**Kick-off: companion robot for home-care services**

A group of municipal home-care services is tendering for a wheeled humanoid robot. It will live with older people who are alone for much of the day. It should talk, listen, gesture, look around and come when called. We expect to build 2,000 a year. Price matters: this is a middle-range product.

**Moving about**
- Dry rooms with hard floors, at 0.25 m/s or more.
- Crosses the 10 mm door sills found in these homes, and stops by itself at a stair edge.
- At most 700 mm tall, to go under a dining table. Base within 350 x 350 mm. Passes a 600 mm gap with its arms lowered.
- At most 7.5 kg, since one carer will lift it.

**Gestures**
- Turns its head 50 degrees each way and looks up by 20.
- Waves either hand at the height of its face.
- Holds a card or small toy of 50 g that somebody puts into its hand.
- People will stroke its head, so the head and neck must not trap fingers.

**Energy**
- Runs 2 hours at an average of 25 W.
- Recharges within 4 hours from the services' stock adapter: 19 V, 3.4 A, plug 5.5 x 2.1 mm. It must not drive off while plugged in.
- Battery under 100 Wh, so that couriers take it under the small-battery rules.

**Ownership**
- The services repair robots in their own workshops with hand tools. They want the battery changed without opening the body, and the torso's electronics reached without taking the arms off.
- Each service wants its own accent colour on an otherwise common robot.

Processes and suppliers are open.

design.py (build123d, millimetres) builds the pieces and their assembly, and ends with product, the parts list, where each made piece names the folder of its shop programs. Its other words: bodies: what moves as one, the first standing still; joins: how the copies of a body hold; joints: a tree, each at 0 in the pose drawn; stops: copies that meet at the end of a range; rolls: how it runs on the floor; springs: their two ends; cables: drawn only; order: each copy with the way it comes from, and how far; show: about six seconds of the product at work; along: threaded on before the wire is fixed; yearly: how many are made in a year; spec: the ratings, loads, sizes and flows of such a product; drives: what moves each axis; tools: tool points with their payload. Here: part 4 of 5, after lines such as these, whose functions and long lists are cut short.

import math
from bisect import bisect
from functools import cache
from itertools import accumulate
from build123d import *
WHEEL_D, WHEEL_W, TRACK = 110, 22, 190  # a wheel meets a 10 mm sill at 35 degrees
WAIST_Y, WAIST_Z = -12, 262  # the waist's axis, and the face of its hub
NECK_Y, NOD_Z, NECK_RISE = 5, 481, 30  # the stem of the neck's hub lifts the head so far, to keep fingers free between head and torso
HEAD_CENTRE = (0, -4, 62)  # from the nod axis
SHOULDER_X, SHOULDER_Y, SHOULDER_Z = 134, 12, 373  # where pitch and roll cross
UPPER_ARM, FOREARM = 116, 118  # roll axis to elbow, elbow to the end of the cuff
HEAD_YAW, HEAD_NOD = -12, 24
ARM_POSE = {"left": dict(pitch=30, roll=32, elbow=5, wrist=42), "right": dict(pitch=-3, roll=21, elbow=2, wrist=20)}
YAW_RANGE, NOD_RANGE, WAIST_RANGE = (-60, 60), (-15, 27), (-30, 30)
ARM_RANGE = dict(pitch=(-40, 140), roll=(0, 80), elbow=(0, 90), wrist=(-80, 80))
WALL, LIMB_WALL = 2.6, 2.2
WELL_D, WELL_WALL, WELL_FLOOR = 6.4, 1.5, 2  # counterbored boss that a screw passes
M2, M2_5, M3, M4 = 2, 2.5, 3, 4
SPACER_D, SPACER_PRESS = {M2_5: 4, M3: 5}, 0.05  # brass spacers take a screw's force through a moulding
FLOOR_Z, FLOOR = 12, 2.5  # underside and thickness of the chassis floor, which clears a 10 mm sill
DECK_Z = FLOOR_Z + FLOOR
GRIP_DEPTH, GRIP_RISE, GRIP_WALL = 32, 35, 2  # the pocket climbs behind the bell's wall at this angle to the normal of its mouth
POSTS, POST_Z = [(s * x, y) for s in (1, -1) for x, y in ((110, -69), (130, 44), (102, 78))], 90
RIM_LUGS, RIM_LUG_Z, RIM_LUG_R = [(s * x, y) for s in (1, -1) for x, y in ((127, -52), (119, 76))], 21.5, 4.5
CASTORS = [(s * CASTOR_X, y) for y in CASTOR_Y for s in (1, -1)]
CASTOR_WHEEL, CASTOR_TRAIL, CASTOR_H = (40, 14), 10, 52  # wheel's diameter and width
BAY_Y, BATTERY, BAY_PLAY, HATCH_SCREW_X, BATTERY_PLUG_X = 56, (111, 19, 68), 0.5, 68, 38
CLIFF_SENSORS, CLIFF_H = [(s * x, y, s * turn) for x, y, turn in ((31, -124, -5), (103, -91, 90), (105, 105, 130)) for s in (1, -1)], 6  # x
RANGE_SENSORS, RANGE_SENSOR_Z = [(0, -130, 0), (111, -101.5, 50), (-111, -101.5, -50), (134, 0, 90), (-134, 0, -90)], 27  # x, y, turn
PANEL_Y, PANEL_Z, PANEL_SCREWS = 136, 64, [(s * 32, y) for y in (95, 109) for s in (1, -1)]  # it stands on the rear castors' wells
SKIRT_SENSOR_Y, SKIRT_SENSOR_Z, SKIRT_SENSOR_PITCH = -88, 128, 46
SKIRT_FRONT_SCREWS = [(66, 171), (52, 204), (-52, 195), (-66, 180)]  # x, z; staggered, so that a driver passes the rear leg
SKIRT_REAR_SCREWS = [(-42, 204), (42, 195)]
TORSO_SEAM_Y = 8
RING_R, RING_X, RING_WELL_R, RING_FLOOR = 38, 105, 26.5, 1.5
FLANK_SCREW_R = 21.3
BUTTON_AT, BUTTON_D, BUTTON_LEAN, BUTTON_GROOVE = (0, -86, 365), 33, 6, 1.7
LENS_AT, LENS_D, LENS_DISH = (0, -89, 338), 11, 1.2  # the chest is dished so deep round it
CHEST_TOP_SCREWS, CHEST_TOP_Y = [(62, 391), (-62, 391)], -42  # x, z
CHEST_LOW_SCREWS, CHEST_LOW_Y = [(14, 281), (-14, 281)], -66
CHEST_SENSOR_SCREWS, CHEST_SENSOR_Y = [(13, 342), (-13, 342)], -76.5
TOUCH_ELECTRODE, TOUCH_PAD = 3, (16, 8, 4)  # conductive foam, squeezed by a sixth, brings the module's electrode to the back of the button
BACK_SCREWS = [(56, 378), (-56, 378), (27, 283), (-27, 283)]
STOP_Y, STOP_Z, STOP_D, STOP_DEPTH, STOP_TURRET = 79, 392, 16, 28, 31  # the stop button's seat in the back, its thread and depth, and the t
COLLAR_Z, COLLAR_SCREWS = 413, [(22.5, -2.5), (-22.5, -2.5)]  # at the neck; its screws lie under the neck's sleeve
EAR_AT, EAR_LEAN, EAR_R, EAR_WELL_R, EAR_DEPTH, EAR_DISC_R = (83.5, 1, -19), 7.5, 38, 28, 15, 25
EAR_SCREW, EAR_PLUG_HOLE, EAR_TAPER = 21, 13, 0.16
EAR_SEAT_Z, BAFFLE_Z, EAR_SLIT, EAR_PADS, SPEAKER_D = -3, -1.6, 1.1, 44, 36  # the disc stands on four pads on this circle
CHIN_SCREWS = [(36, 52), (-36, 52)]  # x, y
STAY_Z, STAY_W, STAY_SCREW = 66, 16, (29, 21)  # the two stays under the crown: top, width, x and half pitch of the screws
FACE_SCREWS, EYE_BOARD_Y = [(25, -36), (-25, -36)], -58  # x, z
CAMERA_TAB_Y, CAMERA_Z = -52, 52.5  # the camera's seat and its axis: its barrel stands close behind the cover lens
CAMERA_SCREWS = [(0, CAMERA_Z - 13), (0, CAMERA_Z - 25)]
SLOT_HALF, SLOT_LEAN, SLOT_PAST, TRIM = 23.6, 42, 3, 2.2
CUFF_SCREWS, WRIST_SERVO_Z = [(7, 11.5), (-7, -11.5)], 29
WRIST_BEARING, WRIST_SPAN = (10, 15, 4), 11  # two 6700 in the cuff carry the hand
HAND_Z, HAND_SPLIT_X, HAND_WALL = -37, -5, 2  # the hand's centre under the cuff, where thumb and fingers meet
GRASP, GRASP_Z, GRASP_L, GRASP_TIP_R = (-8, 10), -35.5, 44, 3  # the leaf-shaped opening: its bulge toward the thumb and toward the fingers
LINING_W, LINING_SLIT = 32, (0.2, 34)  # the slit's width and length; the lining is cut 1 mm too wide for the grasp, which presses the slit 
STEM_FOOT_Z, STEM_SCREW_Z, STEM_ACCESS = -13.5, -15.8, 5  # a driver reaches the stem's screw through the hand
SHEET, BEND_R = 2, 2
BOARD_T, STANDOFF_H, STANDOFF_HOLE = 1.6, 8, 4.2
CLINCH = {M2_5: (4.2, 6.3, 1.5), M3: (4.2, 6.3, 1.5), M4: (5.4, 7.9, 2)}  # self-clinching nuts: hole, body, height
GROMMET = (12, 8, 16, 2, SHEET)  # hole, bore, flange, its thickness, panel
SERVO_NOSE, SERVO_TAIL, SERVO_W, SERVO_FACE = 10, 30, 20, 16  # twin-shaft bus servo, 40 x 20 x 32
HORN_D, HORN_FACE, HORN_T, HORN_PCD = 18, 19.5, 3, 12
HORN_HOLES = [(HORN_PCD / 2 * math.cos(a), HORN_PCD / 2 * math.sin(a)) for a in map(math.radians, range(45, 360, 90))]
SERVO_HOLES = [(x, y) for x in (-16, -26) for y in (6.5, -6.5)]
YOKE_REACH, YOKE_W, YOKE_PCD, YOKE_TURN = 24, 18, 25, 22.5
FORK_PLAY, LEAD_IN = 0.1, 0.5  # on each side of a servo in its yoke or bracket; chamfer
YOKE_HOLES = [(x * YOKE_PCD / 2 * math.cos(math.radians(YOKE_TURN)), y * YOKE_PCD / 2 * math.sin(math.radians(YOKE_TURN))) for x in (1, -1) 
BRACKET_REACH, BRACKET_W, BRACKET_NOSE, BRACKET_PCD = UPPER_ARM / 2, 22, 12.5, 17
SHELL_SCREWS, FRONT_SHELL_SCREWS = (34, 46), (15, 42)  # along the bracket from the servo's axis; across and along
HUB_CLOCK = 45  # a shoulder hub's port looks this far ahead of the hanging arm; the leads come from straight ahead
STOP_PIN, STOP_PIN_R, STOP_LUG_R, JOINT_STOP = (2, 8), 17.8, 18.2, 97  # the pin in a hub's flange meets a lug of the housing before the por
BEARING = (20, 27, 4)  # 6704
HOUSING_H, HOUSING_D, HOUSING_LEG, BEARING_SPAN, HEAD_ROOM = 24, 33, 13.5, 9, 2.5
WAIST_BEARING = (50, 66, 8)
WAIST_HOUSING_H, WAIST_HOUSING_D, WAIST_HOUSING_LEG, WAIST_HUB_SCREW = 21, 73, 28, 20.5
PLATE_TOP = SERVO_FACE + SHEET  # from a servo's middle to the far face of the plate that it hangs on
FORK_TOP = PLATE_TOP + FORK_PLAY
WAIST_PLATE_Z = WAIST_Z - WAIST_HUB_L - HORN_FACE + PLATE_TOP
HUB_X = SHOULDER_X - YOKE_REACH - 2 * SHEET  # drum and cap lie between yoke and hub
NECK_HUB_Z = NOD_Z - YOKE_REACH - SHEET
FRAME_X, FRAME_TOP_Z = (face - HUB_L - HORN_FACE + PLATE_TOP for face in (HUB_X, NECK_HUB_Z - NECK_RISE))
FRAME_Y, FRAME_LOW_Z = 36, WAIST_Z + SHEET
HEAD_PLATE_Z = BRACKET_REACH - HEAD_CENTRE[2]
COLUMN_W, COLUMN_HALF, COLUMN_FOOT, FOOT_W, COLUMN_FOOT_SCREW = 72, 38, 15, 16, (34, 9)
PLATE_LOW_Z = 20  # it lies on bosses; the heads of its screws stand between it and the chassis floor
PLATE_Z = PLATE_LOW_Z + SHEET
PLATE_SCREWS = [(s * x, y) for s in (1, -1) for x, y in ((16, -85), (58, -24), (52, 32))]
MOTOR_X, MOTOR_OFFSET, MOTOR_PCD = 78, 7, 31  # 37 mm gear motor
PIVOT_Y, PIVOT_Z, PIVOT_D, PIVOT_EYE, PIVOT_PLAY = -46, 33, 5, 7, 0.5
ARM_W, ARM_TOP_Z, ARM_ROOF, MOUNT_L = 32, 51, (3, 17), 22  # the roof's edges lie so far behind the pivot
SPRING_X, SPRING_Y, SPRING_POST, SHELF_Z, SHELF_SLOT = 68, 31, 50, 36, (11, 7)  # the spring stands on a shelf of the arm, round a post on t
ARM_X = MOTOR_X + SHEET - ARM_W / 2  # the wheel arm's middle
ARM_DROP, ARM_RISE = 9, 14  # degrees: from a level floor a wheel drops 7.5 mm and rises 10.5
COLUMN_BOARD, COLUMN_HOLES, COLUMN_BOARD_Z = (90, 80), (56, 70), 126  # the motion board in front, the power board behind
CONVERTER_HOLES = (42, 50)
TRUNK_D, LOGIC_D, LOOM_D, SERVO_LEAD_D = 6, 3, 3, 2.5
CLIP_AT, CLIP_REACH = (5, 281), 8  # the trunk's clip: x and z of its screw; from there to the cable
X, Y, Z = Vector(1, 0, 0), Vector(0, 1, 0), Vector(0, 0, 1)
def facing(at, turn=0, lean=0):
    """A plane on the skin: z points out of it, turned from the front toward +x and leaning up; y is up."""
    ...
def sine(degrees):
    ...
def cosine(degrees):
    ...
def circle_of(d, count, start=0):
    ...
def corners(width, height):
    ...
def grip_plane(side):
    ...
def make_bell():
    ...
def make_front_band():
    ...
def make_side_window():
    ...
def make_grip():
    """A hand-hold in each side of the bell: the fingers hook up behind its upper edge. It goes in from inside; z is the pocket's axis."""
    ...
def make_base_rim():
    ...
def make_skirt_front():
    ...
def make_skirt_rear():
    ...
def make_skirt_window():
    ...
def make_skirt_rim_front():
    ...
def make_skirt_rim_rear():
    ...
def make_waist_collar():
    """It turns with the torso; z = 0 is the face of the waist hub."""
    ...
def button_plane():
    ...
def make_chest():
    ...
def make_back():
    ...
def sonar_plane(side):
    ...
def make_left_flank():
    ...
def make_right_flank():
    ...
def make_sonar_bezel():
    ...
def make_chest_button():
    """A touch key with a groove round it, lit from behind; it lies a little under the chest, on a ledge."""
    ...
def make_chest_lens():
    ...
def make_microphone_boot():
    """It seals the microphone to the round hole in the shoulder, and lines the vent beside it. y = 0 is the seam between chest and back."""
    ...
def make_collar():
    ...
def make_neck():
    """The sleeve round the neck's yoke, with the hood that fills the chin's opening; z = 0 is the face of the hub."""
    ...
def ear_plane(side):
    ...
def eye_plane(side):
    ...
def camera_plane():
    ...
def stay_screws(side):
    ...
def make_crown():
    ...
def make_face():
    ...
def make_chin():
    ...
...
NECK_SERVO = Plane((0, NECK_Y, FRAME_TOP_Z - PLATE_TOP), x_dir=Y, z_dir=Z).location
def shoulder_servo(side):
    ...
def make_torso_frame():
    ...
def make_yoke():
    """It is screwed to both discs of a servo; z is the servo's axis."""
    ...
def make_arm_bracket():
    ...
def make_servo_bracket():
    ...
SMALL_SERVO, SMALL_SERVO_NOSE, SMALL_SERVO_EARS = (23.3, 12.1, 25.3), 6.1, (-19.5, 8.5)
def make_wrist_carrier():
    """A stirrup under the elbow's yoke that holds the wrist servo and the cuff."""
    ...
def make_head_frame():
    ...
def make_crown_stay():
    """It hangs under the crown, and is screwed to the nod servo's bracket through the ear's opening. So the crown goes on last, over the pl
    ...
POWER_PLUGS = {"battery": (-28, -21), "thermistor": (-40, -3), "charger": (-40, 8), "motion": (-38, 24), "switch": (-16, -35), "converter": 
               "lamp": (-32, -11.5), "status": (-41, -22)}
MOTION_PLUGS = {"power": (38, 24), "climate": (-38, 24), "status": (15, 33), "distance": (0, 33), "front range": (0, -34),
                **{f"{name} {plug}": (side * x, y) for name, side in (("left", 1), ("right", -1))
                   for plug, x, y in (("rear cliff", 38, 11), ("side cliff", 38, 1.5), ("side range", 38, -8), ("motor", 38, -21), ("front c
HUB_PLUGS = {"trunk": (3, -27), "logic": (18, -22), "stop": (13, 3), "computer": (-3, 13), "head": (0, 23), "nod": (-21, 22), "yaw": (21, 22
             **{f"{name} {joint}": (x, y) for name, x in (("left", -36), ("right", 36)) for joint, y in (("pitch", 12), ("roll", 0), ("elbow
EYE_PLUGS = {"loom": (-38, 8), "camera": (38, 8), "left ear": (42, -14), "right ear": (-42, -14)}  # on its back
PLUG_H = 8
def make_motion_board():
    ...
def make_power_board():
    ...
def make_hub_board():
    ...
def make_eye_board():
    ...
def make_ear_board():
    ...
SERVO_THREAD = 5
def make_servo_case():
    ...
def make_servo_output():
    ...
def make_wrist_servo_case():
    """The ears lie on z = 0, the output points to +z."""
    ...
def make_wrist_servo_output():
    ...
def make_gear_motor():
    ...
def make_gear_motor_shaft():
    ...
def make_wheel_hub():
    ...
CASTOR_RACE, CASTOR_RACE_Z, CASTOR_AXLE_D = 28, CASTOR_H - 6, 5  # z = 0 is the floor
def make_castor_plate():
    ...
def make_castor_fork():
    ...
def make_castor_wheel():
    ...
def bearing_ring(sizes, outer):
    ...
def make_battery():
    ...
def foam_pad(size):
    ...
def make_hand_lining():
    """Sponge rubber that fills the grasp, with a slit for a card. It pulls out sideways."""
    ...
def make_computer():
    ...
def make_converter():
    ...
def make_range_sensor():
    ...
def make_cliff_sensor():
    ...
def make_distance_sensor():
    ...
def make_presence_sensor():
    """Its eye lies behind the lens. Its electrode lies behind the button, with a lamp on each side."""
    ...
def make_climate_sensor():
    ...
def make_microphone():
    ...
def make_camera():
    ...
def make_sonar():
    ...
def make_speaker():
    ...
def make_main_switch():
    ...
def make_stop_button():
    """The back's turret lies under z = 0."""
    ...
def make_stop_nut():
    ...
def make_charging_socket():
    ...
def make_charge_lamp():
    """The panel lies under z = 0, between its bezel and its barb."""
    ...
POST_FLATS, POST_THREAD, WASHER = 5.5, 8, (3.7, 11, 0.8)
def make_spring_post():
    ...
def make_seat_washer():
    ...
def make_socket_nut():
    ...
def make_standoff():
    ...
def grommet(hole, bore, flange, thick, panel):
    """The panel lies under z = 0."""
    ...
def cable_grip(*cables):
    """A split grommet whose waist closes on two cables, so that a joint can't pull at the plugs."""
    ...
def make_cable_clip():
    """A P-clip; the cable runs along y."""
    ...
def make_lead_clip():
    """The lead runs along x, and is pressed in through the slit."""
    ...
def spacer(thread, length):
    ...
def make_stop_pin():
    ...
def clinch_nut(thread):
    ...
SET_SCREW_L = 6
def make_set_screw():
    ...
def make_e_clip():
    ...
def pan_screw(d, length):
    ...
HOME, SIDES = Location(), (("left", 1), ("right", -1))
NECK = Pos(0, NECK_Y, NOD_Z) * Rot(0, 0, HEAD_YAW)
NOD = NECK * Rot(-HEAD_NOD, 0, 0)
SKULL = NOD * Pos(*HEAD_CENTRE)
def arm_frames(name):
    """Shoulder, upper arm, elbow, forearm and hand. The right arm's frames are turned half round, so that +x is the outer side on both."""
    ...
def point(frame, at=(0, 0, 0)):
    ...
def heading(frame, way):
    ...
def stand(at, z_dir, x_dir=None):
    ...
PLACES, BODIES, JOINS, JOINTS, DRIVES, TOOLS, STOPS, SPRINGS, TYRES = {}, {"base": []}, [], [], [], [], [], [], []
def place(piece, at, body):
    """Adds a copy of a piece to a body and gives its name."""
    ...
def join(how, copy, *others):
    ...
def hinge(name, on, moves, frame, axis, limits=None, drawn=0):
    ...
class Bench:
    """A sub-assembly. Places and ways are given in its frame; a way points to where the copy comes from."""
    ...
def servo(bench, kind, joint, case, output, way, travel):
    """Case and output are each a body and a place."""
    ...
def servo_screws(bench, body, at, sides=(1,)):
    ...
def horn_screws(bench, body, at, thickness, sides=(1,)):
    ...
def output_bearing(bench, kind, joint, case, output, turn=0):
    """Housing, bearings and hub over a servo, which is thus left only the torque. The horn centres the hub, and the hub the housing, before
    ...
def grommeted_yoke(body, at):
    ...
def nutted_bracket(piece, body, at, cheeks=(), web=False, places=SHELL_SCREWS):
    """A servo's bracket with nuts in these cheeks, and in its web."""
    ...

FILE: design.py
def wheel_module(name, side, plate):
    arm_body, wheel_body = f"{name} wheel arm", f"{name} wheel"
    axle, pivot = stand((side * MOTOR_X, 0, WHEEL_D / 2), X * side, -Y * side), stand((side * (ARM_X + ARM_W / 2), PIVOT_Y, PIVOT_Z), -X * side, Z)
    bench = Bench(arm_body)
    arm = bench.fit(f"{name.title()} wheel arm")
    mount = Bench("base")
    horns = mount.fit("Wheel mount", Pos(side * ARM_X, PIVOT_Y, PLATE_Z))
    mount.nuts(horns, M3, [(*at, PLATE_Z + SHEET) for at in MOUNT_SCREWS[side]], Z)
    bench.take(f"{name} wheel mount", mount, -Z, 25)
    pivot_pin = bench.fit("Pivot pin", pivot, X * side, 40)
    join("snap", bench.fit("E-clip", pivot * Pos(0, 0, PIN_GROOVE_Z), -Z, 10), pivot_pin)
    motor = [place("Gear motor", axle, arm_body), place("Gear motor shaft", axle, wheel_body)]
    bench.put(motor, -X * side, 25)
    bench.fasten("Screw M3x5", [(side * (MOTOR_X + SHEET), y, z) for y, z in MOTOR_SCREWS], X * side, 10)
    middle = axle * Pos(0, 0, TRACK / 2 - MOTOR_X)
    shaft = bench.on(wheel_body, middle)
    shaft.fit("Wheel hub", Pos(0, 0, SHAFT_END), Z, 15)
    shaft.fasten("Set screw", [(0, SHAFT_FLAT - SHAFT_D / 2 + SET_SCREW_L, SHAFT_END - WHEEL_HUB_W / 2)], Y, 12)
    wheel, tyre = (shaft.fit(piece, HOME, Z, 25) for piece in ("Wheel", "Tyre"))
    shaft.fasten("Screw M3x6", [(*at, SHAFT_END + WHEEL_WEB) for at in WHEEL_SCREWS], Z, 12)
    join("press", wheel, tyre)
    hinge(f"{name} suspension", "base", arm_body, pivot, -Z * side, (-ARM_DROP, ARM_RISE))
    JOINTS[-1]["lifted"] = True  # the wheel drops only over a dip, or when the robot is lifted
    hinge(wheel_body, arm_body, wheel_body, middle, Z * side)
    STOPS.extend({"joint": f"{name} suspension", "at": at, "between": [arm, stop]} for at, stop in ((-ARM_DROP, plate), (ARM_RISE, horns)))
    DRIVES.append({"joint": wheel_body, "by": motor, "rated": 0.5, "peak": 1.8, "speed": 300})
    TYRES.append([wheel_body, tyre])
    return bench


def rear_panel():
    bench = Bench("base")
    panel = bench.fit("Rear panel")
    join("snap", bench.fit_along("Main switch", stand((SWITCH_X, PANEL_Y, PANEL_ROW_Z), Y, X), 22), panel)  # its own spring clips are not drawn
    join("snap", bench.fit_along("Charge lamp", stand((LAMP_X, PANEL_Y, PANEL_ROW_Z), Y), 18), panel)
    bench.fit_along("Charging socket", stand((JACK_X, PANEL_Y, PANEL_ROW_Z), Y), 18)
    bench.fit_along("Socket nut", stand((JACK_X, PANEL_Y - SHEET, PANEL_ROW_Z), -Y, X), 15)
    bench.fit_along("Climate sensor", stand((CLIMATE_X, PANEL_Y - SHEET, CLIMATE_Z), -Y, X), 10)
    bench.fasten("Screw M2x4", [(CLIMATE_X, PANEL_Y - SHEET - BOARD_T, CLIMATE_Z)], -Y, 10)
    return bench


def column():
    bench = Bench("base", Pos(0, WAIST_Y, 0))
    inner, top = COLUMN_HALF - SHEET, Pos(0, 0, WAIST_PLATE_Z - PLATE_TOP)
    bench.fit("Waist plate", Pos(0, 0, WAIST_PLATE_Z - SHEET))
    case, output = ("base", bench.frame * top), ("torso", bench.frame * top)
    servo(bench, "Body servo", "waist", case, output, -Z, 10)
    servo_screws(bench, *case)
    output_bearing(bench, "Waist", "waist", case, output)
    for name, out, boards in (("front", -Y, [("Motion board", -Y, COLUMN_HOLES)]), ("rear", Y, [("Converter", -Y, CONVERTER_HOLES), ("Power board", Y, COLUMN_HOLES)])):
        leg = Bench("base", bench.frame)
        sheet = leg.fit("Column leg", Pos(0, 0, PLATE_Z) * Rot(0, 0, 90 + 90 * out.Y))
        leg.nuts(sheet, M4, [(s * COLUMN_FOOT_SCREW[0], out.Y * (COLUMN_HALF + COLUMN_FOOT_SCREW[1]), PLATE_Z + SHEET) for s in (1, -1)], Z)
        leg.nuts(sheet, M3, [(s * WAIST_HOUSING_LEG, out.Y * WAIST_HOUSING_LEG, WAIST_PLATE_Z - 2 * SHEET) for s in (1, -1)], -Z)
        if name == "rear":
            leg.nuts(sheet, M3, [(x, inner, z) for x, z in SKIRT_REAR_SCREWS], -Y)
        boards = [(board, way, [out * (inner if way == out else COLUMN_HALF) + Vector(x, 0, COLUMN_BOARD_Z + z) for x, z in corners(*holes)]) for board, way, holes in boards]
        for _, way, seats in boards:
            leg.standoffs(sheet, seats, way)
        for board in boards:
            leg.board(*board)
        bench.take(f"{name} leg", leg, out, 60)
        bench.fasten("Screw M3x30", [(s * WAIST_HOUSING_LEG, out.Y * WAIST_HOUSING_LEG, WAIST_PLATE_Z + WAIST_HOUSING_H) for s in (1, -1)], Z, 30)
    hinge("waist", "base", "torso", Pos(0, WAIST_Y, WAIST_Z), Z, WAIST_RANGE)
    return bench


def undercarriage():
    bench = Bench("base")
    plate = bench.fit("Base plate", Pos(0, 0, PLATE_LOW_Z))
    bench.nuts(plate, M3, [(*at, PLATE_Z) for at in HATCH_SCREWS], Z)
    for name, side in SIDES:
        foot, seat, top = (Vector(side * SPRING_X, SPRING_Y, z) for z in (PLATE_Z, SHELF_Z + SHEET, PLATE_Z + SPRING_POST))
        bench.take(f"{name} wheel module", wheel_module(name, side, plate), Z, 75)
        bench.fit("Spring post", Pos(foot), Z, 25)
        bench.fasten("Screw M3x6", [(*at, PLATE_LOW_Z) for at in MOUNT_SCREWS[side]] + [foot - Z * SHEET], -Z, 12)
        SPRINGS.append({"copy": bench.fit("Wheel spring", Pos(seat), Z, 40), "from": ["base", list(top)], "to": [f"{name} wheel arm", list(seat)]})
        bench.fit("Seat washer", Pos(top), Z, 10)
        bench.fasten("Screw M3x6", [top + Z * WASHER[2]], Z, 12)
    bench.take("column", column(), Z, 70)
    bench.fasten("Screw M4x8", [(*at, PLATE_LOW_Z) for at in FOOT_SCREWS], -Z, 12)
    return bench


def build_base(robot):
    robot.fit("Chassis")
    for name, (x, y) in zip([f"{end} {side} castor" for end in ("front", "rear") for side, _ in SIDES], CASTORS):
        seat, axle, wheel = Pos(x, y, 0), stand((x, y + CASTOR_TRAIL, CASTOR_WHEEL[0] / 2), X), f"{name} wheel"
        parts = [place("Castor plate", seat, "base"), place("Castor fork", seat, name), place("Castor wheel", axle, wheel)]
        robot.put(parts, -Z, 45)
        robot.fasten("Tapping screw 2.9x9.5", [(*at, CASTOR_H - SHEET) for at in castor_screws(x, y)], -Z, 50)
        hinge(name, "base", name, seat * Pos(0, 0, CASTOR_RACE_Z), Z)
        hinge(wheel, name, wheel, axle, Z)
        TYRES.append([wheel, parts[2]])
    robot.take("undercarriage", undercarriage(), Z, 95)
    robot.fasten("Tapping screw 2.9x8", [(*at, PLATE_Z) for at in PLATE_SCREWS], Z, 50)
    for piece, sensors, z, screws in (("Cliff sensor", CLIFF_SENSORS, DECK_Z + CLIFF_H, CLIFF_SCREWS), ("Range sensor", RANGE_SENSORS, RANGE_SENSOR_Z, RANGE_SCREWS)):
        robot.put([place(piece, sensor_frame(*sensor, z), "base") for sensor in sensors], Z, 20)
        robot.fasten("Tapping screw 2.2x6.5", [at + Z * 2 for at in screws], Z, 15)
    robot.fit("Base rim", HOME, Z, 270)
    robot.fasten("Tapping screw 2.9x8", [(*at, RIM_LUG_Z + 2) for at in RIM_LUGS], Z, 15)
    robot.take("rear panel", rear_panel(), Y, 30)
    robot.fasten("Tapping screw 2.9x9.5", [(*at, PANEL_Z + SHEET) for at in PANEL_SCREWS], Z, 15)

    pack = Bench("base", Pos(0, BAY_Y, DECK_Z))
    join("glue", pack.fit("Battery"), pack.fit("Battery pad", Pos(-10, 0, BATTERY[2]), Z, 5))
    robot.take("battery", pack, -Z, 80)
    robot.fit("Battery hatch", Pos(0, BAY_Y, FLOOR_Z), -Z, 10)
    robot.fasten("Screw M3x6", [(*at, PLATE_LOW_Z - WELL_FLOOR) for at in HATCH_SCREWS], -Z, 15)

    bench = Bench("base")
    bell = bench.fit("Bell")
    join("glue", bell, bench.fit("Front band", HOME, -Z, 30))
    for _, side in SIDES:
        join("glue", bell, bench.fit("Side window", Rot(0, 0, 90 - 90 * side), -Z, 25), bench.fit("Grip", grip_plane(side).location * Rot(GRIP_RISE, 0, 0), -grip_plane(side).z_dir, 20))
    robot.take("bell", bench, Z, 250)
    robot.fasten("Tapping screw 2.9x9.5", [(*at, POST_Z - WELL_FLOOR) for at in POSTS], -Z, 90)

    bench = Bench("base")
    join("glue", bench.fit("Skirt front"), bench.fit("Skirt window", HOME, Y, 20), bench.fit("Skirt rim front", HOME, Z, 10))
    bench.fit_along("Distance sensor", stand((0, SKIRT_SENSOR_Y, SKIRT_SENSOR_Z), Y, X), 15)
    bench.fasten("Tapping screw 2.2x6.5", [(s * SKIRT_SENSOR_PITCH / 2, SKIRT_SENSOR_Y + 2, SKIRT_SENSOR_Z) for s in (1, -1)], Y, 10)
    robot.take("skirt front", bench, -Y, 110)
    robot.fasten("Tapping screw 2.9x9.5", [(x, WAIST_Y - COLUMN_HALF + SHEET, z) for x, z in SKIRT_FRONT_SCREWS], Y, 15)
    bench = Bench("base")
    join("glue", bench.fit("Skirt rear"), bench.fit("Skirt rim rear", HOME, Z, 10))
    robot.take("skirt rear", bench, Y, 100)
    robot.fasten("Screw M3x6", [(x, WAIST_Y + COLUMN_HALF + WELL_FLOOR, z) for x, z in SKIRT_REAR_SCREWS], Y, 65)


def build_torso(robot):
    torso, bench = robot.on("torso", HOME), Bench("torso", Pos(0, WAIST_Y, WAIST_Z))
    bench.spacers(bench.fit("Waist collar"), M3, SHEET, WAIST_HOLES)
    torso.take("waist collar", bench, Z, 60)
    bench = Bench("torso")
    frame = bench.fit("Torso frame")
    bench.nuts(frame, M3, [(x, FRAME_Y - SHEET, z) for x, z in BACK_SCREWS], -Y, -Y * 65)
    bench.nuts(frame, M2_5, [(*at, FRAME_TOP_Z - SHEET) for at in COLLAR_SCREWS], -Z)
    for at in (NECK_SERVO, shoulder_servo(1), shoulder_servo(-1)):
        bench.on("torso", at).nuts(frame, M2_5, [(x, y, SERVO_FACE) for x, y in HOUSING_HOLES], -Z)
    boards = [("Computer", -Y, [Vector(x, FRAME_Y, z) for x, z in COMPUTER_SCREWS]), ("Hub board", Y, [Vector(x, FRAME_Y - SHEET, z) for x, z in HUB_BOARD_SCREWS])]
    clip, microphones = Vector(CLIP_AT[0], FRAME_Y - SHEET, CLIP_AT[1]), {side: Vector(side * (FRAME_X - SHEET), TORSO_SEAM_Y, MIC_SCREW_Z) for _, side in SIDES}
    for way, seats in [board[1:] for board in boards] + [(Y, [clip])] + [(X * side, [seat]) for side, seat in microphones.items()]:
        bench.standoffs(frame, seats, way)
    bench.grommets(frame, [(x, FRAME_Y, z) for x, z in mirrored([ARM_LEAD_AT])], Y)
    bench.grommets(frame, [(0, LOOM_Y, FRAME_TOP_Z)], Z, "Loom grip", X)
    for _, side in SIDES:
        bench.grommets(frame, [(side * FRAME_X, *ARM_CABLE_AT)], X * side, "Arm lead grip", Z)
    joints = [(f"{name} shoulder pitch", "Body servo", shoulder_servo(side), 90 - 90 * side, f"{name} shoulder",
               arm_frames(name)[0] * stand((FRAME_X - PLATE_TOP - SHOULDER_X, 0, 0), X, -Y) * Rot(0, 0, -side * HUB_CLOCK)) for name, side in SIDES]
    for joint, kind, at, turn, moving, turned_to in joints + [("neck yaw", "Light servo", NECK_SERVO, -90, "neck", NECK * Pos(0, 0, FRAME_TOP_Z - PLATE_TOP - NOD_Z))]:
        servo(bench, kind, joint, ("torso", at), (moving, turned_to), heading(at, -Z), 6)
        servo_screws(bench, "torso", at)
        output_bearing(bench, "Joint", joint, ("torso", at), (moving, turned_to), turn)
    for side, seat in microphones.items():
        microphone = bench.fit_along("Microphone", stand(seat + X * side * STANDOFF_H, X * side, Y * side), 3)
        bench.fasten("Screw M3x5", [seat + X * side * (STANDOFF_H + BOARD_T)], X * side)
        join("glue", microphone, bench.fit("Microphone boot", Pos(0, TORSO_SEAM_Y, 0) * Rot(0, 0, 90 - 90 * side), Z, 10))
    for board in boards:
        bench.board(*board)
    torso.take("torso frame", bench, Z, 20)
    torso.fasten("Screw M3x8", [(x, WAIST_Y + y, FRAME_LOW_Z + SHEET) for x, y in WAIST_HOLES], Z, 15)
    torso.fit_along("Cable clip", stand(clip + Y * STANDOFF_H, Y, X), 10)
    torso.fasten("Screw M3x5", [clip + Y * (STANDOFF_H + BOARD_T)], Y)
    torso.fit("Collar", HOME, Z, 65)
    torso.fasten("Screw M2.5x6", [(*at, FRAME_TOP_Z + SHEET) for at in COLLAR_SCREWS], Z, 35)

    for name, side in SIDES:
        bench, at = Bench("torso"), sonar_plane(side).location * Rot(0, 0, 90 - 90 * side)
        flank, bezel = bench.fit(f"{name.title()} flank"), bench.fit("Sonar bezel", at, heading(at, -Z), 12)
        join("glue", bezel, flank, bench.fit("Sonar", at, heading(at, -Z), 12))
        torso.take(f"{name} flank", bench, X * side, 70)
        torso.on("torso", shoulder_servo(side)).fasten("Tapping screw 2.2x6.5", [(0, s * FLANK_SCREW_R, PLATE_TOP + HOUSING_H + RING_FLOOR) for s in (1, -1)], Z)


def build_head(robot):
    neck, yoke, case = robot.on("neck", NECK), NECK * stand((0, 0, 0), X, Z), NOD * stand((0, 0, 0), X, -Z)
    bench = Bench("neck", NECK * Pos(0, 0, NECK_HUB_Z - NOD_Z))
    bench.spacers(bench.fit("Neck"), M2_5, SHEET, YOKE_HOLES)
    neck.take("neck", bench, Z, 55)
    neck.on("neck", yoke).take("neck yoke", grommeted_yoke("neck", yoke), X, 40)
    neck.fasten("Screw M2.5x8", [(x, y, SHEET - YOKE_REACH) for x, y in YOKE_HOLES], Z, 45)
    servo(neck, "Light servo", "neck nod", ("head", case), ("neck", yoke), Z, 30)
    horn_screws(neck, "neck", yoke, FORK_PLAY + SHEET, (1, -1))
    hinge("neck yaw", "torso", "neck", NECK, Z, YAW_RANGE, HEAD_YAW)
    hinge("neck nod", "neck", "head", NECK, -X, NOD_RANGE, HEAD_NOD)

    head = Bench("head", SKULL)
    head.nuts(head.fit("Head frame"), M3, [(*at, HEAD_PLATE_Z + SHEET) for at in CHIN_SCREWS], Z)
    head.on("head", case).take("nod bracket", nutted_bracket("Servo bracket", "head", case, (1, -1), True, SHELL_SCREWS[1:]), X, 10)
    head.fasten("Screw M3x6", [(x, y - HEAD_CENTRE[1], HEAD_PLATE_Z + SHEET) for x, y in circle_of(BRACKET_PCD, 2)], Z, 10)
    head.fit_along("Camera", stand((0, CAMERA_TAB_Y, 0), -Y, X), 10)
    head.fasten("Screw M2x4", [(x, CAMERA_TAB_Y - BOARD_T, z) for x, z in CAMERA_SCREWS], -Y, 10)
    head.fit("Eye board", stand((0, EYE_BOARD_Y + BOARD_T, 0), -Y, X), -Y, 10)
    bench = Bench("head", SKULL)
    face = bench.fit("Face")
    for _, side in SIDES:
        eye = bench.on("head", SKULL * eye_plane(side).location * Rot(0, 0, 90 - 90 * side))
        bezel, ring, lens = eye.fit("Eye bezel", HOME, -Z, 12), eye.fit("Eye ring", HOME, Z, 12), eye.fit("Eye lens", HOME, Z, 12)
        join("glue", bezel, face, ring)
        join("glue", ring, lens)
    join("glue", bench.fit("Eye bridge", HOME, -Y, 15), face)
    head.take("face", bench, -Y, 60)
    head.fasten("Tapping screw 2.2x9.5", [(x, EYE_BOARD_Y + BOARD_T + SHEET, z) for x, z in FACE_SCREWS], Y, 12)
    head.fit("Chin", HOME, -Z, 70)
    head.fasten("Screw M3x6", [(*at, HEAD_PLATE_Z - WELL_FLOOR) for at in CHIN_SCREWS], -Z, 65)
    robot.on("head", NOD).take("head", head, Z, 70)  # the nod servo's lead is plugged before, the loom after
    servo_screws(robot, "head", case, (1, -1))

    bench = Bench("head", SKULL)
    crown, window = bench.fit("Crown"), bench.fit_along("Camera window", camera_plane().location, 15)
    join("glue", window, crown, bench.fit_along("Camera lens", camera_plane().location, 15))
    for _, side in SIDES:
        bench.fit("Crown stay", Pos(0, -HEAD_CENTRE[1], 0) * Rot(0, 0, 90 - 90 * side) * Pos(0, HEAD_CENTRE[1], 0), -Z, 70)
        bench.fasten("Tapping screw 2.2x6.5", [(*at, STAY_Z - SHEET) for at in stay_screws(side)], -Z, 15)
    robot.on("head", NOD).take("crown", bench, Z, 110)
    for name, side in SIDES:
        robot.on("head", case).fasten("Screw M3x6", [(-SHELL_SCREWS[1], 0, side * (FORK_TOP + SHEET))], Z * side, 70)
        ear = robot.on("head", SKULL * ear_plane(side).location)
        ring = ear.fit("Ear ring", HOME, Z, 25)
        ear.fit("Ear board", Pos(0, 0, 2 - EAR_DEPTH), Z, 20)
        ear.fasten("Screw M2x6", [(s * EAR_SCREW, 0, 2 - EAR_DEPTH + BOARD_T) for s in (1, -1)], Z)
        bench = Bench("head", ear.frame)
        light = bench.fit("Ear light")
        join("glue", light, bench.fit("Speaker", Pos(0, 0, EAR_SEAT_Z), -Z, 10), bench.fit("Ear disc", Rot(0, 0, 90 - 90 * side), Z, 10))
        join("snap", light, ring)
        ear.take(f"{name} ear disc", bench, Z, 15)


def build_arm(robot, name, side):
    links = [f"{name} {link}" for link in ("shoulder", "upper arm", "forearm", "hand")]
    shoulder, upper, elbow, forearm, hand = arm_frames(name)
    front, pose = -Y * side, ARM_POSE[name]
    roll_case, roll_output = (frame * stand((0, 0, 0), front, x_dir) for frame, x_dir in ((upper, Z), (shoulder, X)))
    elbow_case, elbow_output = (frame * stand((0, 0, 0), Y, x_dir) for frame, x_dir in ((elbow, -Z), (forearm, Z)))

    stub = robot.on(links[0], shoulder)
    bench = Bench(links[0], shoulder * stand((HUB_X - SHOULDER_X, 0, 0), X, Y))
    bench.spacers(bench.fit("Shoulder cap"), M2_5, 2 * SHEET, YOKE_HOLES)
    stub.take(f"{name} shoulder cap", bench, X, 10)
    stub.fit("Shoulder drum", Rot(0, -DRUM_LEAN, 0), X, 10)
    stub.on(links[0], roll_output).take(f"{name} shoulder yoke", grommeted_yoke(links[0], roll_output), X, 60)
    stub.fasten("Screw M2.5x10", [(SHEET - YOKE_REACH, y, z) for y, z in YOKE_HOLES], X, 60)

    bone = nutted_bracket("Servo bracket", links[1], elbow_case, (1, -1), web=True).on(links[1], upper)
    bone.on(links[1], roll_case).take(f"{name} arm bracket", nutted_bracket("Arm bracket", links[1], roll_case, (-1,)), X, 10)
    bone.on(links[1], elbow).fasten("Screw M3x6", [(y, x, BRACKET_REACH + SHEET) for x, y in circle_of(BRACKET_PCD, 2)], Z, 15)
    join("glue", bone.fit("Lead clip", Pos(0, 0, SHEET - BRACKET_REACH), X, 20), f"Arm bracket-{len(PLACES['Arm bracket'])}")
    servo(bone, "Body servo", f"{name} shoulder roll", (links[1], roll_case), (links[0], roll_output), Z, 25)
    servo(bone, "Light servo", f"{name} elbow", (links[1], elbow_case), (links[2], elbow_output), -Z, 25)
    for case in (roll_case, elbow_case):
        servo_screws(bone, links[1], case, (1, -1))
    limb = robot.on(links[1], upper * Rot(0, 0, 90 - 90 * side))
    limb.take(f"{name} upper arm", bone, -Z, 45)
    horn_screws(robot, links[0], roll_output, FORK_PLAY + SHEET, (1, -1))
    for half, way in (("A", -Y), ("B", Y)):  # before they close, the elbow's lead is clipped, and both it and the wrist's are plugged
        robot.on(links[1], elbow).fit(f"Elbow cover {half}", HOME, way, 30)
        robot.on(links[1], elbow).fasten("Screw M3x6", [way * (FORK_TOP + WELL_FLOOR) + Z * z for z in SHELL_SCREWS], way, 15)
    across_arm, along = FRONT_SHELL_SCREWS
    for half, way, screw, seats in (("front", -Y, "Tapping screw 2.2x6.5", [(s * across_arm, SHEET - FORK_TOP, -along) for s in (1, -1)]), ("rear", Y, "Screw M3x6", [(0, FORK_TOP + WELL_FLOOR, -z) for z in SHELL_SCREWS])):
        bench = Bench(links[1], limb.frame)
        join("glue", bench.fit(f"{name.title()} arm {half}"), bench.on(links[1], upper).fit("Shoulder trim A" if way.Y * side < 0 else "Shoulder trim B", HOME, (-cosine(SLOT_LEAN), 0, sine(SLOT_LEAN)), 25))
        limb.take(f"{name} arm {half}", bench, way, 40)
        limb.fasten(screw, seats, Y, 20)

    bench, floor = Bench(links[2], forearm), Pos(0, 0, WRIST_SERVO_Z) * Rot(0, 180, 0)
    carrier = bench.fit("Wrist carrier")
    bench.nuts(carrier, M2_5, [(x, y, -YOKE_REACH - SHEET) for y, x in YOKE_HOLES], -Z, X * 70)
    bench.nuts(carrier, M3, [(*at, WRIST_SERVO_Z + SHEET - FOREARM) for at in CUFF_SCREWS], Z, -X * 70)
    bench.take(f"{name} elbow yoke", grommeted_yoke(links[2], elbow_output), Z, 10)
    bench.fasten("Screw M2.5x6", [(x, y, SHEET - YOKE_REACH) for y, x in YOKE_HOLES], Z, 10)
    cuff_end = forearm * Pos(0, 0, -FOREARM)
    servo(bench, "Wrist servo", f"{name} wrist", (links[2], cuff_end * floor), (links[3], hand * floor), -Z, 20)
    bench.on(links[2], cuff_end * floor).fasten("Screw M2x5", [(x, 0, 2.5) for x in SMALL_SERVO_EARS], Z, 15)
    limb = robot.on(links[2], forearm)
    limb.take(f"{name} forearm", bench, -Z, 35)
    horn_screws(robot, links[2], elbow_output, FORK_PLAY + SHEET, (1, -1))
    bench, wrist = Bench(links[2], forearm), Bench(links[2], cuff_end)
    cuff = wrist.fit("Cuff")
    inner_rings = wrist.bearings("Wrist", cuff, links[3], [(WRIST_SPAN, Z), (0, -Z)])
    join("glue", wrist.on(links[3], hand).fit("Wrist stem", HOME, Z, 50), *inner_rings)
    join("glue", bench.fit("Forearm"), bench.fit("Forearm rim", HOME, Z, 20), cuff)
    bench.take(f"{name} cuff", wrist, -Z, 10)
    limb.take(f"{name} sleeve", bench, -Z, 135)
    limb.fasten("Screw M3x6", [(*at, WRIST_SERVO_Z - WELL_FLOOR - FOREARM) for at in CUFF_SCREWS], -Z, 30)

    limb = robot.on(links[3], hand)
    bench = Bench(links[3], hand)
    palm = bench.fit("Palm")
    join("glue", palm, bench.fit("Fingers", HOME, X, 30), bench.fit("Thumb", HOME, -X, 30), bench.fit("Wrist disc", HOME, Z, 15))
    limb.take(f"{name} hand", bench, -Z, 15)
    limb.fasten("Tapping screw 2.2x9.5", [(0, 0, STEM_SCREW_Z)], -Z, 70)
    join("press", palm, limb.fit("Hand lining", HOME, Y, 45))
    TOOLS.append({"on": palm, "at": point(hand, (HAND_SPLIT_X, 0, GRASP_Z)), "payload_kg": 0.05})

    for joint, key, on_body, moves, frame, axis in (("shoulder pitch", "pitch", "torso", links[0], shoulder, -X * side), ("shoulder roll", "roll", *links[:2], upper, -Y),
                                                    ("elbow", "elbow", *links[1:3], elbow, Y), ("wrist", "wrist", *links[2:], hand, -Z * side)):
        hinge(f"{name} {joint}", on_body, moves, frame, axis, ARM_RANGE[key], pose[key])


def close_torso(robot):
    """Chest and back go on last, when every lead is plugged and the robot has been tried. Four screws free the back, and four more the chest."""
    torso, bench, sensor = robot.on("torso", HOME), Bench("torso"), Bench("torso")
    join("glue", bench.fit("Chest"), bench.fit_along("Chest button", button_plane().location, 12), bench.fit_along("Chest lens", facing(LENS_AT).location, 8))
    join("glue", sensor.fit("Presence sensor", stand((0, CHEST_SENSOR_Y, CHEST_SENSOR_SCREWS[0][1]), Y, -X)),
         sensor.fit_along("Touch pad", stand((0, CHEST_SENSOR_Y - TOUCH_ELECTRODE, BUTTON_AT[2]), -Y, X), 5))
    bench.take("touch key", sensor, Y, 15)
    bench.fasten("Tapping screw 2.2x6.5", [(x, CHEST_SENSOR_Y + BOARD_T, z) for x, z in CHEST_SENSOR_SCREWS], Y, 10)
    torso.take("chest", bench, -Y, 110)
    torso.fasten("Tapping screw 2.9x9.5", [(x, CHEST_TOP_Y + SHEET, z) for x, z in CHEST_TOP_SCREWS] + [(x, CHEST_LOW_Y + SHEET, z) for x, z in CHEST_LOW_SCREWS], Y, 15)
    bench = Bench("torso")
    bench.fit("Back")
    button = bench.fit_along("Stop button", stand((0, STOP_Y, STOP_Z), Y, X), 35)
    join("glue", button, bench.fit_along("Stop nut", stand((0, STOP_Y - WALL, STOP_Z), -Y, X), 30))  # a drop of thread lock
    torso.take("back", bench, Y, 80)
    torso.fasten("Screw M3x6", [(x, FRAME_Y + WELL_FLOOR, z) for x, z in BACK_SCREWS], Y, 50)


ROBOT = Bench("base")
build_base(ROBOT)
build_torso(ROBOT)
build_head(ROBOT)
for arm_name, arm_side in SIDES:
    build_arm(ROBOT, arm_name, arm_side)
close_torso(ROBOT)


def copies(name, piece):
    return [at * piece for at in PLACES[name]]


if __name__ == "__main__":
    assembly = Compound(children=[
        *copies("Chassis", make_chassis()),  # Chassis

        *copies("Base plate", make_base_plate()),  # Base plate
        *copies("Wheel spring", make_wheel_spring()),  # Wheel spring
        *copies("Left wheel arm", make_left_wheel_arm()),  # Left wheel arm
        *copies("Wheel mount", make_wheel_mount()),  # Wheel mount
        *copies("Pivot pin", make_pivot_pin()),  # Pivot pin
        *copies("Wheel", make_wheel()),  # Wheel
        *copies("Tyre", make_tyre()),  # Tyre
        *copies("Right wheel arm", make_right_wheel_arm()),  # Right wheel arm
        *copies("Waist plate", make_waist_plate()),  # Waist plate
        *copies("Waist housing", make_waist_housing()),  # Waist housing
        *copies("Waist hub", make_waist_hub()),  # Waist hub
        *copies("Column leg", make_column_leg()),  # Column leg
        *copies("Motion board", make_motion_board()),  # Motion board
        *copies("Power board", make_power_board()),  # Power board
        *copies("Base rim", make_base_rim()),  # Base rim
        *copies("Rear panel", make_rear_panel()),  # Rear panel
        *copies("Battery hatch", make_battery_hatch()),  # Battery hatch
        *copies("Bell", make_bell()),  # Bell
        *copies("Front band", make_front_band()),  # Front band
        *copies("Side window", make_side_window()),  # Side window
        *copies("Grip", make_grip()),  # Grip
        *copies("Skirt front", make_skirt_front()),  # Skirt front
        *copies("Skirt window", make_skirt_window()),  # Skirt window
        *copies("Skirt rim front", make_skirt_rim_front()),  # Skirt rim front
        *copies("Skirt rear", make_skirt_rear()),  # Skirt rear
        *copies("Skirt rim rear", make_skirt_rim_rear()),  # Skirt rim rear
        *copies("Waist collar", make_waist_collar()),  # Waist collar
        *copies("Torso frame", make_torso_frame()),  # Torso frame
        *copies("Joint housing", make_joint_housing()),  # Joint housing
        *copies("Joint hub", make_joint_hub()),  # Joint hub
        *copies("Neck hub", make_neck_hub()),  # Neck hub
        *copies("Hub board", make_hub_board()),  # Hub board
        *copies("Collar", make_collar()),  # Collar
        *copies("Chest", make_chest()),  # Chest
        *copies("Chest button", make_chest_button()),  # Chest button
        *copies("Chest lens", make_chest_lens()),  # Chest lens
        *copies("Back", make_back()),  # Back
        *copies("Left flank", make_left_flank()),  # Left flank
        *copies("Sonar bezel", make_sonar_bezel()),  # Sonar bezel
        *copies("Right flank", make_right_flank()),  # Right flank
        *copies("Neck", make_neck()),  # Neck
        *copies("Yoke", make_yoke()),  # Yoke
        *copies("Head frame", make_head_frame()),  # Head frame
        *copies("Servo bracket", make_servo_bracket()),  # Servo bracket
        *copies("Crown", make_crown()),  # Crown
        *copies("Camera window", make_camera_window()),  # Camera window
        *copies("Camera lens", make_camera_lens()),  # Camera lens
        *copies("Microphone boot", make_microphone_boot()),  # Microphone boot
        *copies("Crown stay", make_crown_stay()),  # Crown stay
        *copies("Eye board", make_eye_board()),  # Eye board
        *copies("Face", make_face()),  # Face
        *copies("Chin", make_chin()),  # Chin
        *copies("Eye bridge", make_eye_bridge()),  # Eye bridge
        *copies("Eye bezel", make_eye_bezel()),  # Eye bezel
        *copies("Eye ring", make_eye_ring()),  # Eye ring
        *copies("Eye lens", make_eye_lens()),  # Eye lens
        *copies("Ear ring", make_ear_ring()),  # Ear ring
        *copies("Ear board", make_ear_board()),  # Ear board
        *copies("Ear disc", make_ear_disc()),  # Ear disc
        *copies("Ear light", make_ear_light()),  # Ear light
        *copies("Shoulder cap", make_shoulder_cap()),  # Shoulder cap
        *copies("Shoulder drum", make_shoulder_drum()),  # Shoulder drum
        *copies("Arm bracket", make_arm_bracket()),  # Arm bracket
        *copies("Elbow cover A", make_elbow_cover_a()),  # Elbow cover A
        *copies("Elbow cover B", make_elbow_cover_b()),  # Elbow cover B
        *copies("Left arm front", make_left_arm_front()),  # Left arm front
        *copies("Shoulder trim A", make_shoulder_trim_a()),  # Shoulder trim A
        *copies("Left arm rear", make_left_arm_rear()),  # Left arm rear
        *copies("Shoulder trim B", make_shoulder_trim_b()),  # Shoulder trim B
        *copies("Wrist carrier", make_wrist_carrier()),  # Wrist carrier
        *copies("Forearm", make_forearm()),  # Forearm
        *copies("Forearm rim", make_forearm_rim()),  # Forearm rim
        *copies("Cuff", make_cuff()),  # Cuff
        *copies("Palm", make_palm()),  # Palm
        *copies("Fingers", make_fingers()),  # Fingers
        *copies("Thumb", make_thumb()),  # Thumb
        *copies("Wrist stem", make_wrist_stem()),  # Wrist stem
        *copies("Wrist disc", make_wrist_disc()),  # Wrist disc
        *copies("Right arm front", make_right_arm_front()),  # Right arm front
        *copies("Right arm rear", make_right_arm_rear()),  # Right arm rear
        *copies("Clinch nut M3", clinch_nut(M3)),  # Clinch nut M3
        *copies("Castor plate", make_castor_plate()),  # Castor plate
        *copies("Castor fork", make_castor_fork()),  # Castor fork
        *copies("Castor wheel", make_castor_wheel()),  # Castor wheel
        *copies("Clinch nut M4", clinch_nut(M4)),  # Clinch nut M4
        *copies("E-clip", make_e_clip()),  # E-clip
        *copies("Spring post", make_spring_post()),  # Spring post
        *copies("Seat washer", make_seat_washer()),  # Seat washer
        *copies("Gear motor", make_gear_motor()),  # Gear motor
        *copies("Gear motor shaft", make_gear_motor_shaft()),  # Gear motor shaft
        *copies("Wheel hub", make_wheel_hub()),  # Wheel hub
        *copies("Body servo case", make_servo_case()),  # Body servo case
        *copies("Body servo output", make_servo_output()),  # Body servo output
        *copies("Waist bearing outer ring", bearing_ring(WAIST_BEARING, True)),  # Waist bearing outer ring
        *copies("Waist bearing inner ring", bearing_ring(WAIST_BEARING, False)),  # Waist bearing inner ring
        *copies("Standoff", make_standoff()),  # Standoff
        *copies("Converter", make_converter()),  # Converter
        *copies("Cliff sensor", make_cliff_sensor()),  # Cliff sensor
        *copies("Range sensor", make_range_sensor()),  # Range sensor
        *copies("Main switch", make_main_switch()),  # Main switch
        *copies("Stop button", make_stop_button()),  # Stop button
        *copies("Stop nut", make_stop_nut()),  # Stop nut
        *copies("Charge lamp", make_charge_lamp()),  # Charge lamp
        *copies("Charging socket", make_charging_socket()),  # Charging socket
        *copies("Socket nut", make_socket_nut()),  # Socket nut
        *copies("Climate sensor", make_climate_sensor()),  # Climate sensor
        *copies("Battery", make_battery()),  # Battery
        *copies("Battery pad", foam_pad(BATTERY_PAD)),  # Battery pad
        *copies("Hand lining", make_hand_lining()),  # Hand lining
        *copies("Distance sensor", make_distance_sensor()),  # Distance sensor
        *copies("Clinch nut M2.5", clinch_nut(M2_5)),  # Clinch nut M2.5
        *copies("Grommet", grommet(*GROMMET)),  # Grommet
        *copies("Loom grip", cable_grip(SERVO_LEAD_D, LOOM_D)),  # Loom grip
        *copies("Arm lead grip", cable_grip(SERVO_LEAD_D, SERVO_LEAD_D)),  # Arm lead grip
        *copies("Joint bearing outer ring", bearing_ring(BEARING, True)),  # Joint bearing outer ring
        *copies("Joint bearing inner ring", bearing_ring(BEARING, False)),  # Joint bearing inner ring
        *copies("Stop pin", make_stop_pin()),  # Stop pin
        *copies("Spacer M3x2", spacer(M3, SHEET)),  # Spacer M3x2
        *copies("Spacer M2.5x2", spacer(M2_5, SHEET)),  # Spacer M2.5x2
        *copies("Spacer M2.5x4", spacer(M2_5, 2 * SHEET)),  # Spacer M2.5x4
        *copies("Cable clip", make_cable_clip()),  # Cable clip
        *copies("Light servo case", make_servo_case()),  # Light servo case
        *copies("Light servo output", make_servo_output()),  # Light servo output
        *copies("Microphone", make_microphone()),  # Microphone
        *copies("Computer", make_computer()),  # Computer
        *copies("Presence sensor", make_presence_sensor()),  # Presence sensor
        *copies("Touch pad", foam_pad(TOUCH_PAD)),  # Touch pad
        *copies("Sonar", make_sonar()),  # Sonar
        *copies("Camera", make_camera()),  # Camera
        *copies("Speaker", make_speaker()),  # Speaker
        *copies("Wrist servo case", make_wrist_servo_case()),  # Wrist servo case
        *copies("Wrist servo output", make_wrist_servo_output()),  # Wrist servo output
        *copies("Wrist bearing outer ring", bearing_ring(WRIST_BEARING, True)),  # Wrist bearing outer ring
        *copies("Wrist bearing inner ring", bearing_ring(WRIST_BEARING, False)),  # Wrist bearing inner ring
        *copies("Lead clip", make_lead_clip()),  # Lead clip
        *copies("Screw M3x8", pan_screw(M3, 8)),  # Screw M3x8
        *copies("Screw M3x5", pan_screw(M3, 5)),  # Screw M3x5
        *copies("Set screw", make_set_screw()),  # Set screw
        *copies("Screw M3x6", pan_screw(M3, 6)),  # Screw M3x6
        *copies("Screw M2.5x6", pan_screw(M2_5, 6)),  # Screw M2.5x6
        *copies("Screw M2x5", pan_screw(M2, 5)),  # Screw M2x5
        *copies("Screw M3x30", pan_screw(M3, 30)),  # Screw M3x30
        *copies("Screw M4x8", pan_screw(M4, 8)),  # Screw M4x8
        *copies("Tapping screw 2.9x8", pan_screw(2.9, 8)),  # Tapping screw 2.9x8
        *copies("Tapping screw 2.2x6.5", pan_screw(2.2, 6.5)),  # Tapping screw 2.2x6.5
        *copies("Tapping screw 2.9x9.5", pan_screw(2.9, 9.5)),  # Tapping screw 2.9x9.5
        *copies("Screw M2x4", pan_screw(M2, 4)),  # Screw M2x4
        *copies("Screw M2.5x25", pan_screw(M2_5, 25)),  # Screw M2.5x25
        *copies("Screw M2.5x8", pan_screw(M2_5, 8)),  # Screw M2.5x8
        *copies("Tapping screw 2.2x9.5", pan_screw(2.2, 9.5)),  # Tapping screw 2.2x9.5
        *copies("Screw M2x6", pan_screw(M2, 6)),  # Screw M2x6
        *copies("Screw M2.5x10", pan_screw(M2_5, 10)),  # Screw M2.5x10
    ])

WHITE, GOLD, SMOKED, BLACK = "#f2f1ec plastic", "#b8924e paint", "#17171a plastic", "black plastic"
MADE = {  # material and finish
    ("ABS", WHITE): ("Bell", "Skirt front", "Skirt rear", "Chest", "Back", "Face", "Ear ring", "Left arm front", "Left arm rear", "Right arm front", "Right arm rear", "Forearm", "Fingers", "Thumb"),
    ("ABS", GOLD): ("Base rim", "Skirt rim front", "Skirt rim rear", "Waist collar", "Left flank", "Right flank", "Sonar bezel", "Collar", "Neck", "Crown", "Chin", "Ear disc", "Shoulder cap", "Shoulder drum",
                    "Shoulder trim A", "Shoulder trim B", "Elbow cover A", "Elbow cover B", "Forearm rim", "Cuff"),
    ("ABS", "#a4a5a7 plastic"): ("Grip",),
    ("ABS", "#3b3b3d plastic"): ("Palm", "Wrist disc"),
    ("ABS", BLACK): ("Eye bridge", "Eye bezel", "Battery hatch"),
    ("PC-ABS", BLACK): ("Chassis", "Wheel"),
    ("PC", SMOKED): ("Front band", "Side window", "Skirt window", "Eye lens", "Camera window"),
    ("PC", "#8b8c90 plastic"): ("Chest button", "Chest lens"),
    ("PC", "#a9b4bd plastic"): ("Camera lens",),
    ("PC", "#c9a870 plastic"): ("Eye ring",),
    ("PC", "#e2843c plastic"): ("Ear light",),
    ("PA6-GF30", BLACK): ("Joint housing", "Waist housing", "Wrist stem"),
    ("TPU", "black rubber"): ("Tyre", "Microphone boot"),
    ("aluminium 6061-T6", "aluminium"): ("Joint hub", "Neck hub", "Waist hub"),
    ("stainless steel 303", "stainless steel"): ("Pivot pin",),
    ("spring steel", "steel"): ("Wheel spring",),
    ("galvanised steel DX51D", "zinc steel"): ("Base plate", "Left wheel arm", "Right wheel arm", "Wheel mount", "Column leg", "Waist plate", "Rear panel", "Torso frame"),
    ("aluminium 5052-H32", "aluminium"): ("Arm bracket", "Servo bracket", "Head frame", "Crown stay"),
    ("aluminium 5052-H32", "#b8924e anodised"): ("Yoke", "Wrist carrier"),
    ("FR4", "green"): ("Power board", "Motion board", "Hub board", "Ear board"),
    ("FR4", "black"): ("Eye board",),
}


def tapped(d, pitch, places, z, depth):
    return [{"male": False, "d": d, "pitch": pitch, "from": [x, y, z], "to": [x, y, z - depth]} for x, y in places]


def unit(name, finish, grams, threads=()):
    return {"bought": name, "finish": finish, "grams": grams, **({"threads": threads} if threads else {})}


CASE_THREADS = tapped(M2_5, 0.45, SERVO_HOLES, SERVO_FACE, SERVO_THREAD) + tapped(M2_5, 0.45, SERVO_HOLES, -SERVO_FACE, -SERVO_THREAD)
HORN_THREADS = tapped(M2, 0.4, HORN_HOLES, HORN_FACE, HORN_T) + tapped(M2, 0.4, HORN_HOLES, -HORN_FACE, -HORN_T)
POST_THREADS = tapped(M3, 0.5, [(0, 0)], 0, -POST_THREAD) + tapped(M3, 0.5, [(0, 0)], SPRING_POST, POST_THREAD)
WHEEL_HUB_THREADS = tapped(M3, 0.5, circle_of(WHEEL_HUB_PCD, 6), 0, WHEEL_HUB_W) + [{"male": False, "d": M3, "pitch": 0.5, "from": [0, WHEEL_HUB_D / 2, -WHEEL_HUB_W / 2], "to": [0, SHAFT_D / 2, -WHEEL_HUB_W / 2]}]
BODY_SERVO, LIGHT_SERVO = (f"twin-shaft bus servo 40 x 20 x 32, 7.4 V, {torque} N m, metal gears" for torque in (2, 1))
WRIST_SERVO, GEAR_MOTOR = "micro bus servo 23 x 12 x 25, 7.4 V, 0.23 N m, metal gears", "gear motor 37 mm, 12 V, 60 rpm, 0.5 N m, encoder"
CASTOR, JOINT_BEARING, SLEWING_BEARING = "swivel castor, rubber 40 x 14, plate 40 x 40, 52 high, 20 kg", "ball bearing 6704-2RS, 20 x 27 x 4", "thin section bearing 50 x 66 x 8, four-point, 5 kN"
SMALL_BEARING = "ball bearing 6700-2RS, 10 x 15 x 4"
BOUGHT = {
    "Body servo case": unit(BODY_SERVO, BLACK, 53, CASE_THREADS),
    "Body servo output": unit(BODY_SERVO, "aluminium", 6, HORN_THREADS),
    "Light servo case": unit(LIGHT_SERVO, BLACK, 47, CASE_THREADS),
    "Light servo output": unit(LIGHT_SERVO, "aluminium", 6, HORN_THREADS),
    "Wrist servo case": unit(WRIST_SERVO, BLACK, 12),
    "Wrist servo output": unit(WRIST_SERVO, "brass", 0.6, tapped(M2, 0.4, [(0, 0)], 13.8, 4.2)),
    "Gear motor": unit(GEAR_MOTOR, "zinc steel", 170, tapped(M3, 0.5, [(x, y - MOTOR_OFFSET) for x, y in circle_of(MOTOR_PCD, 6, 30)], 0, 3)),
    "Gear motor shaft": unit(GEAR_MOTOR, "steel", 7),
    "Wheel hub": unit("aluminium mounting hub for a 6 mm shaft, 25.4 x 9.5, six M3", "aluminium", 11, WHEEL_HUB_THREADS),
    "Spring post": {**unit(f"hexagon standoff M3 x {SPRING_POST}, female-female, {POST_FLATS} across flats, brass", "brass", 10.38, POST_THREADS), "material": "brass"},
    "Seat washer": {**unit("large or penny washer ISO7093 M3.5, 11 x 0.8, zinc steel", "zinc steel", 0.53), "material": "mild steel"},
    "Castor plate": unit(CASTOR, "zinc steel", 32),
    "Castor fork": unit(CASTOR, "zinc steel", 24),
    "Castor wheel": {**unit(CASTOR, "grey rubber", 17), "material": "rubber"},
    "Joint bearing outer ring": unit(JOINT_BEARING, "ground steel", 3.5),
    "Joint bearing inner ring": unit(JOINT_BEARING, "ground steel", 2.4),
    "Wrist bearing outer ring": unit(SMALL_BEARING, "ground steel", 1.1),
    "Wrist bearing inner ring": unit(SMALL_BEARING, "ground steel", 0.8),
    "Waist bearing outer ring": unit(SLEWING_BEARING, "ground steel", 37),
    "Waist bearing inner ring": unit(SLEWING_BEARING, "ground steel", 25.4),
    "Battery": unit("lithium-ion pack 3S2P 18650, 11.1 V 5.2 Ah 30 A, with protection board, balancer and thermistor", "blue plastic", 295),
    "Battery pad": {**unit("self-adhesive foam pad 36 x 18 x 4.5", "black foam", 0.2), "material": "foam"},
    "Hand lining": {**unit(f"sponge rubber, 60 kPa at 25%, {LINING_W} thick, cut to the grasp's leaf and slit", "black foam", 2.5), "material": "foam"},
    "Grommet": {**unit("split rubber grommet for a 12 mm hole, 12 x 8, 2 mm panel", "black rubber", 0.95), "material": "rubber"},
    **{name: {**unit(f"split rubber strain relief for a 12 mm hole and cables of {d} and {SERVO_LEAD_D} mm", "black rubber", 1.1), "material": "rubber"}
       for name, d in (("Loom grip", LOOM_D), ("Arm lead grip", SERVO_LEAD_D))},
    "Cable clip": {**unit(f"nylon P-clip for a {TRUNK_D} mm cable", BLACK, 0.3), "material": "PA6"},
    "Lead clip": {**unit(f"self-adhesive nylon clip for a {SERVO_LEAD_D} mm cable", BLACK, 0.15), "material": "PA6"},
    **{f"Spacer M{thread}x{length}": {**unit(f"brass round spacer M{thread} x {length}, plain, outside {SPACER_D[thread]}", "brass", grams), "material": "brass C360"}
       for thread, length, grams in ((M3, SHEET, 0.2), (M2_5, SHEET, 0.12), (M2_5, 2 * SHEET, 0.24))},
    "Stop pin": {"bought": "ISO2338 {}x{}".format(*STOP_PIN)},
    "Converter": unit("step-down converter module 7.4 V 25 A, with heat sink", "green", 110),
    "Computer": unit("ARM computer module 84 x 58, 5 V 6 W, with Wi-Fi, audio amplifier and heat sink", "green", 52),
    "Camera": unit("USB camera module 5 V 0.7 W", "black", 5),
    "Microphone": unit("electret microphone on a carrier board", "green", 1),
    "Speaker": unit("mylar speaker 36 mm, 8 ohm 0.5 W", "zinc steel", 9),
    "Sonar": unit("ultrasonic range module 5 V with infrared receiver", "#2a2a2c plastic", 7),
    "Range sensor": unit("infrared proximity sensor 5 V", BLACK, 2),
    "Cliff sensor": unit("infrared floor sensor 5 V", BLACK, 2),
    "Distance sensor": unit("infrared distance sensor 5 V, 100 to 800 mm", BLACK, 4),
    "Presence sensor": unit("touch key and presence sensor module 5 V, with two white LEDs", "green", 5),
    "Touch pad": {**unit("self-adhesive conductive foam pad {} x {} x {}".format(*TOUCH_PAD), "grey foam", 0.1), "material": "foam"},
    "Climate sensor": unit("temperature, humidity and gas sensor module 5 V", "green", 2),
    "Main switch": {"bought": "SWITCH rocker"},
    **{name: unit(f"emergency stop button for a {STOP_D} mm hole, 29 mm head, latching, with breaking contacts and nut", finish, grams)
       for name, finish, grams in (("Stop button", "#c22a24 plastic", 16), ("Stop nut", BLACK, 1))},
    "Charge lamp": {**unit(f"snap-in panel lamp for a {LAMP_HOLE} mm hole, amber and red LED with common anode, 2 V 7 mA", "#e2843c plastic", 1), "material": "PA6"},
    "Charging socket": {"bought": "JACK 5.5x2.1"},
    "Socket nut": {"bought": "ISO4035 M8x1"},
    "Standoff": {"bought": "STANDOFF M3x8"},
    "E-clip": {"bought": "DIN6799 4"},
    **{f"Clinch nut M{thread}": {"bought": f"CLINCH M{thread}"} for thread in CLINCH},
    # The set screws and all machine screws have a dry locking patch.
    "Set screw": {"bought": f"ISO4026 M3x{SET_SCREW_L}"},
    **{name: {"bought": name.replace("Screw", "ISO7045").replace("Tapping screw", "TAPPING")} for name in PLACES if name.startswith(("Screw", "Tapping"))},
}


def cable(d, *stretches):
    """A cable led round corners. A stretch is a body, a frame, and corners in that frame."""
    bodies, points = zip(*[(body, (frame * Pos(*at)).position) for body, frame, *places in stretches for at in places])
    runs = [b - a for a, b in zip(points, points[1:])]
    turns = [0, *(math.tan(math.radians(a.get_angle(b)) / 2) for a, b in zip(runs, runs[1:])), 0]
    room = [run.length / (a + b + 1e-6) for run, a, b in zip(runs, turns, turns[1:])]
    radii = [0, *(min(a, b, 8 * d) for a, b in zip(room, room[1:])), 0]
    through = []
    for k, run in enumerate(runs):
        way = run.normalized()
        start, end = points[k] + way * (radii[k] * turns[k]), points[k + 1] - way * (radii[k + 1] * turns[k + 1])
        for body, at in ((bodies[k], start), (bodies[k + 1], end)):
            if not through or (at - Vector(through[-1][1])).length > 1:
                through.append([body, point(HOME, at), heading(HOME, way)])
    return {"d": d, "finish": "black rubber", "through": through}


def plug(board, name, rise):
    """Out of a plug on a board, as far as the first corner."""
    body, plugs = {"Power board": ("base", POWER_PLUGS), "Motion board": ("base", MOTION_PLUGS), "Hub board": ("torso", HUB_PLUGS), "Eye board": ("head", EYE_PLUGS)}[board]
    side, (x, y) = (-1 if plugs is EYE_PLUGS else 1), plugs[name]
    return body, PLACES[board][0], (x, y, side * (BOARD_T + 0.5)), (x, y, side * (PLUG_H + rise))


def socket(body, case, side, rise):
    """Into one of a servo's two bus sockets, from the last corner."""
    return body, case, (-SERVO_TAIL - rise, 0, 6 * side), (2.5 - SERVO_TAIL, 0, 6 * side)


def backward(stretch):
    return *stretch[:2], *stretch[:1:-1]


def aside(board, name, rise, lane):
    """Out of a plug on the column, and sideways to a lane past the board's edge."""
    start = plug(board, name, rise)
    _, y, z = point(start[1], start[-1])
    return start, ("base", HOME, (lane, y, z))


def base_lead(d, start, *corners):
    return cable(d, *start, ("base", HOME, *corners))


def sensor_lead(start, at, top, *corners):
    return cable(2, *start, ("base", HOME, *corners), ("base", at, (0, 0, top + 14), (0, 0, top)))
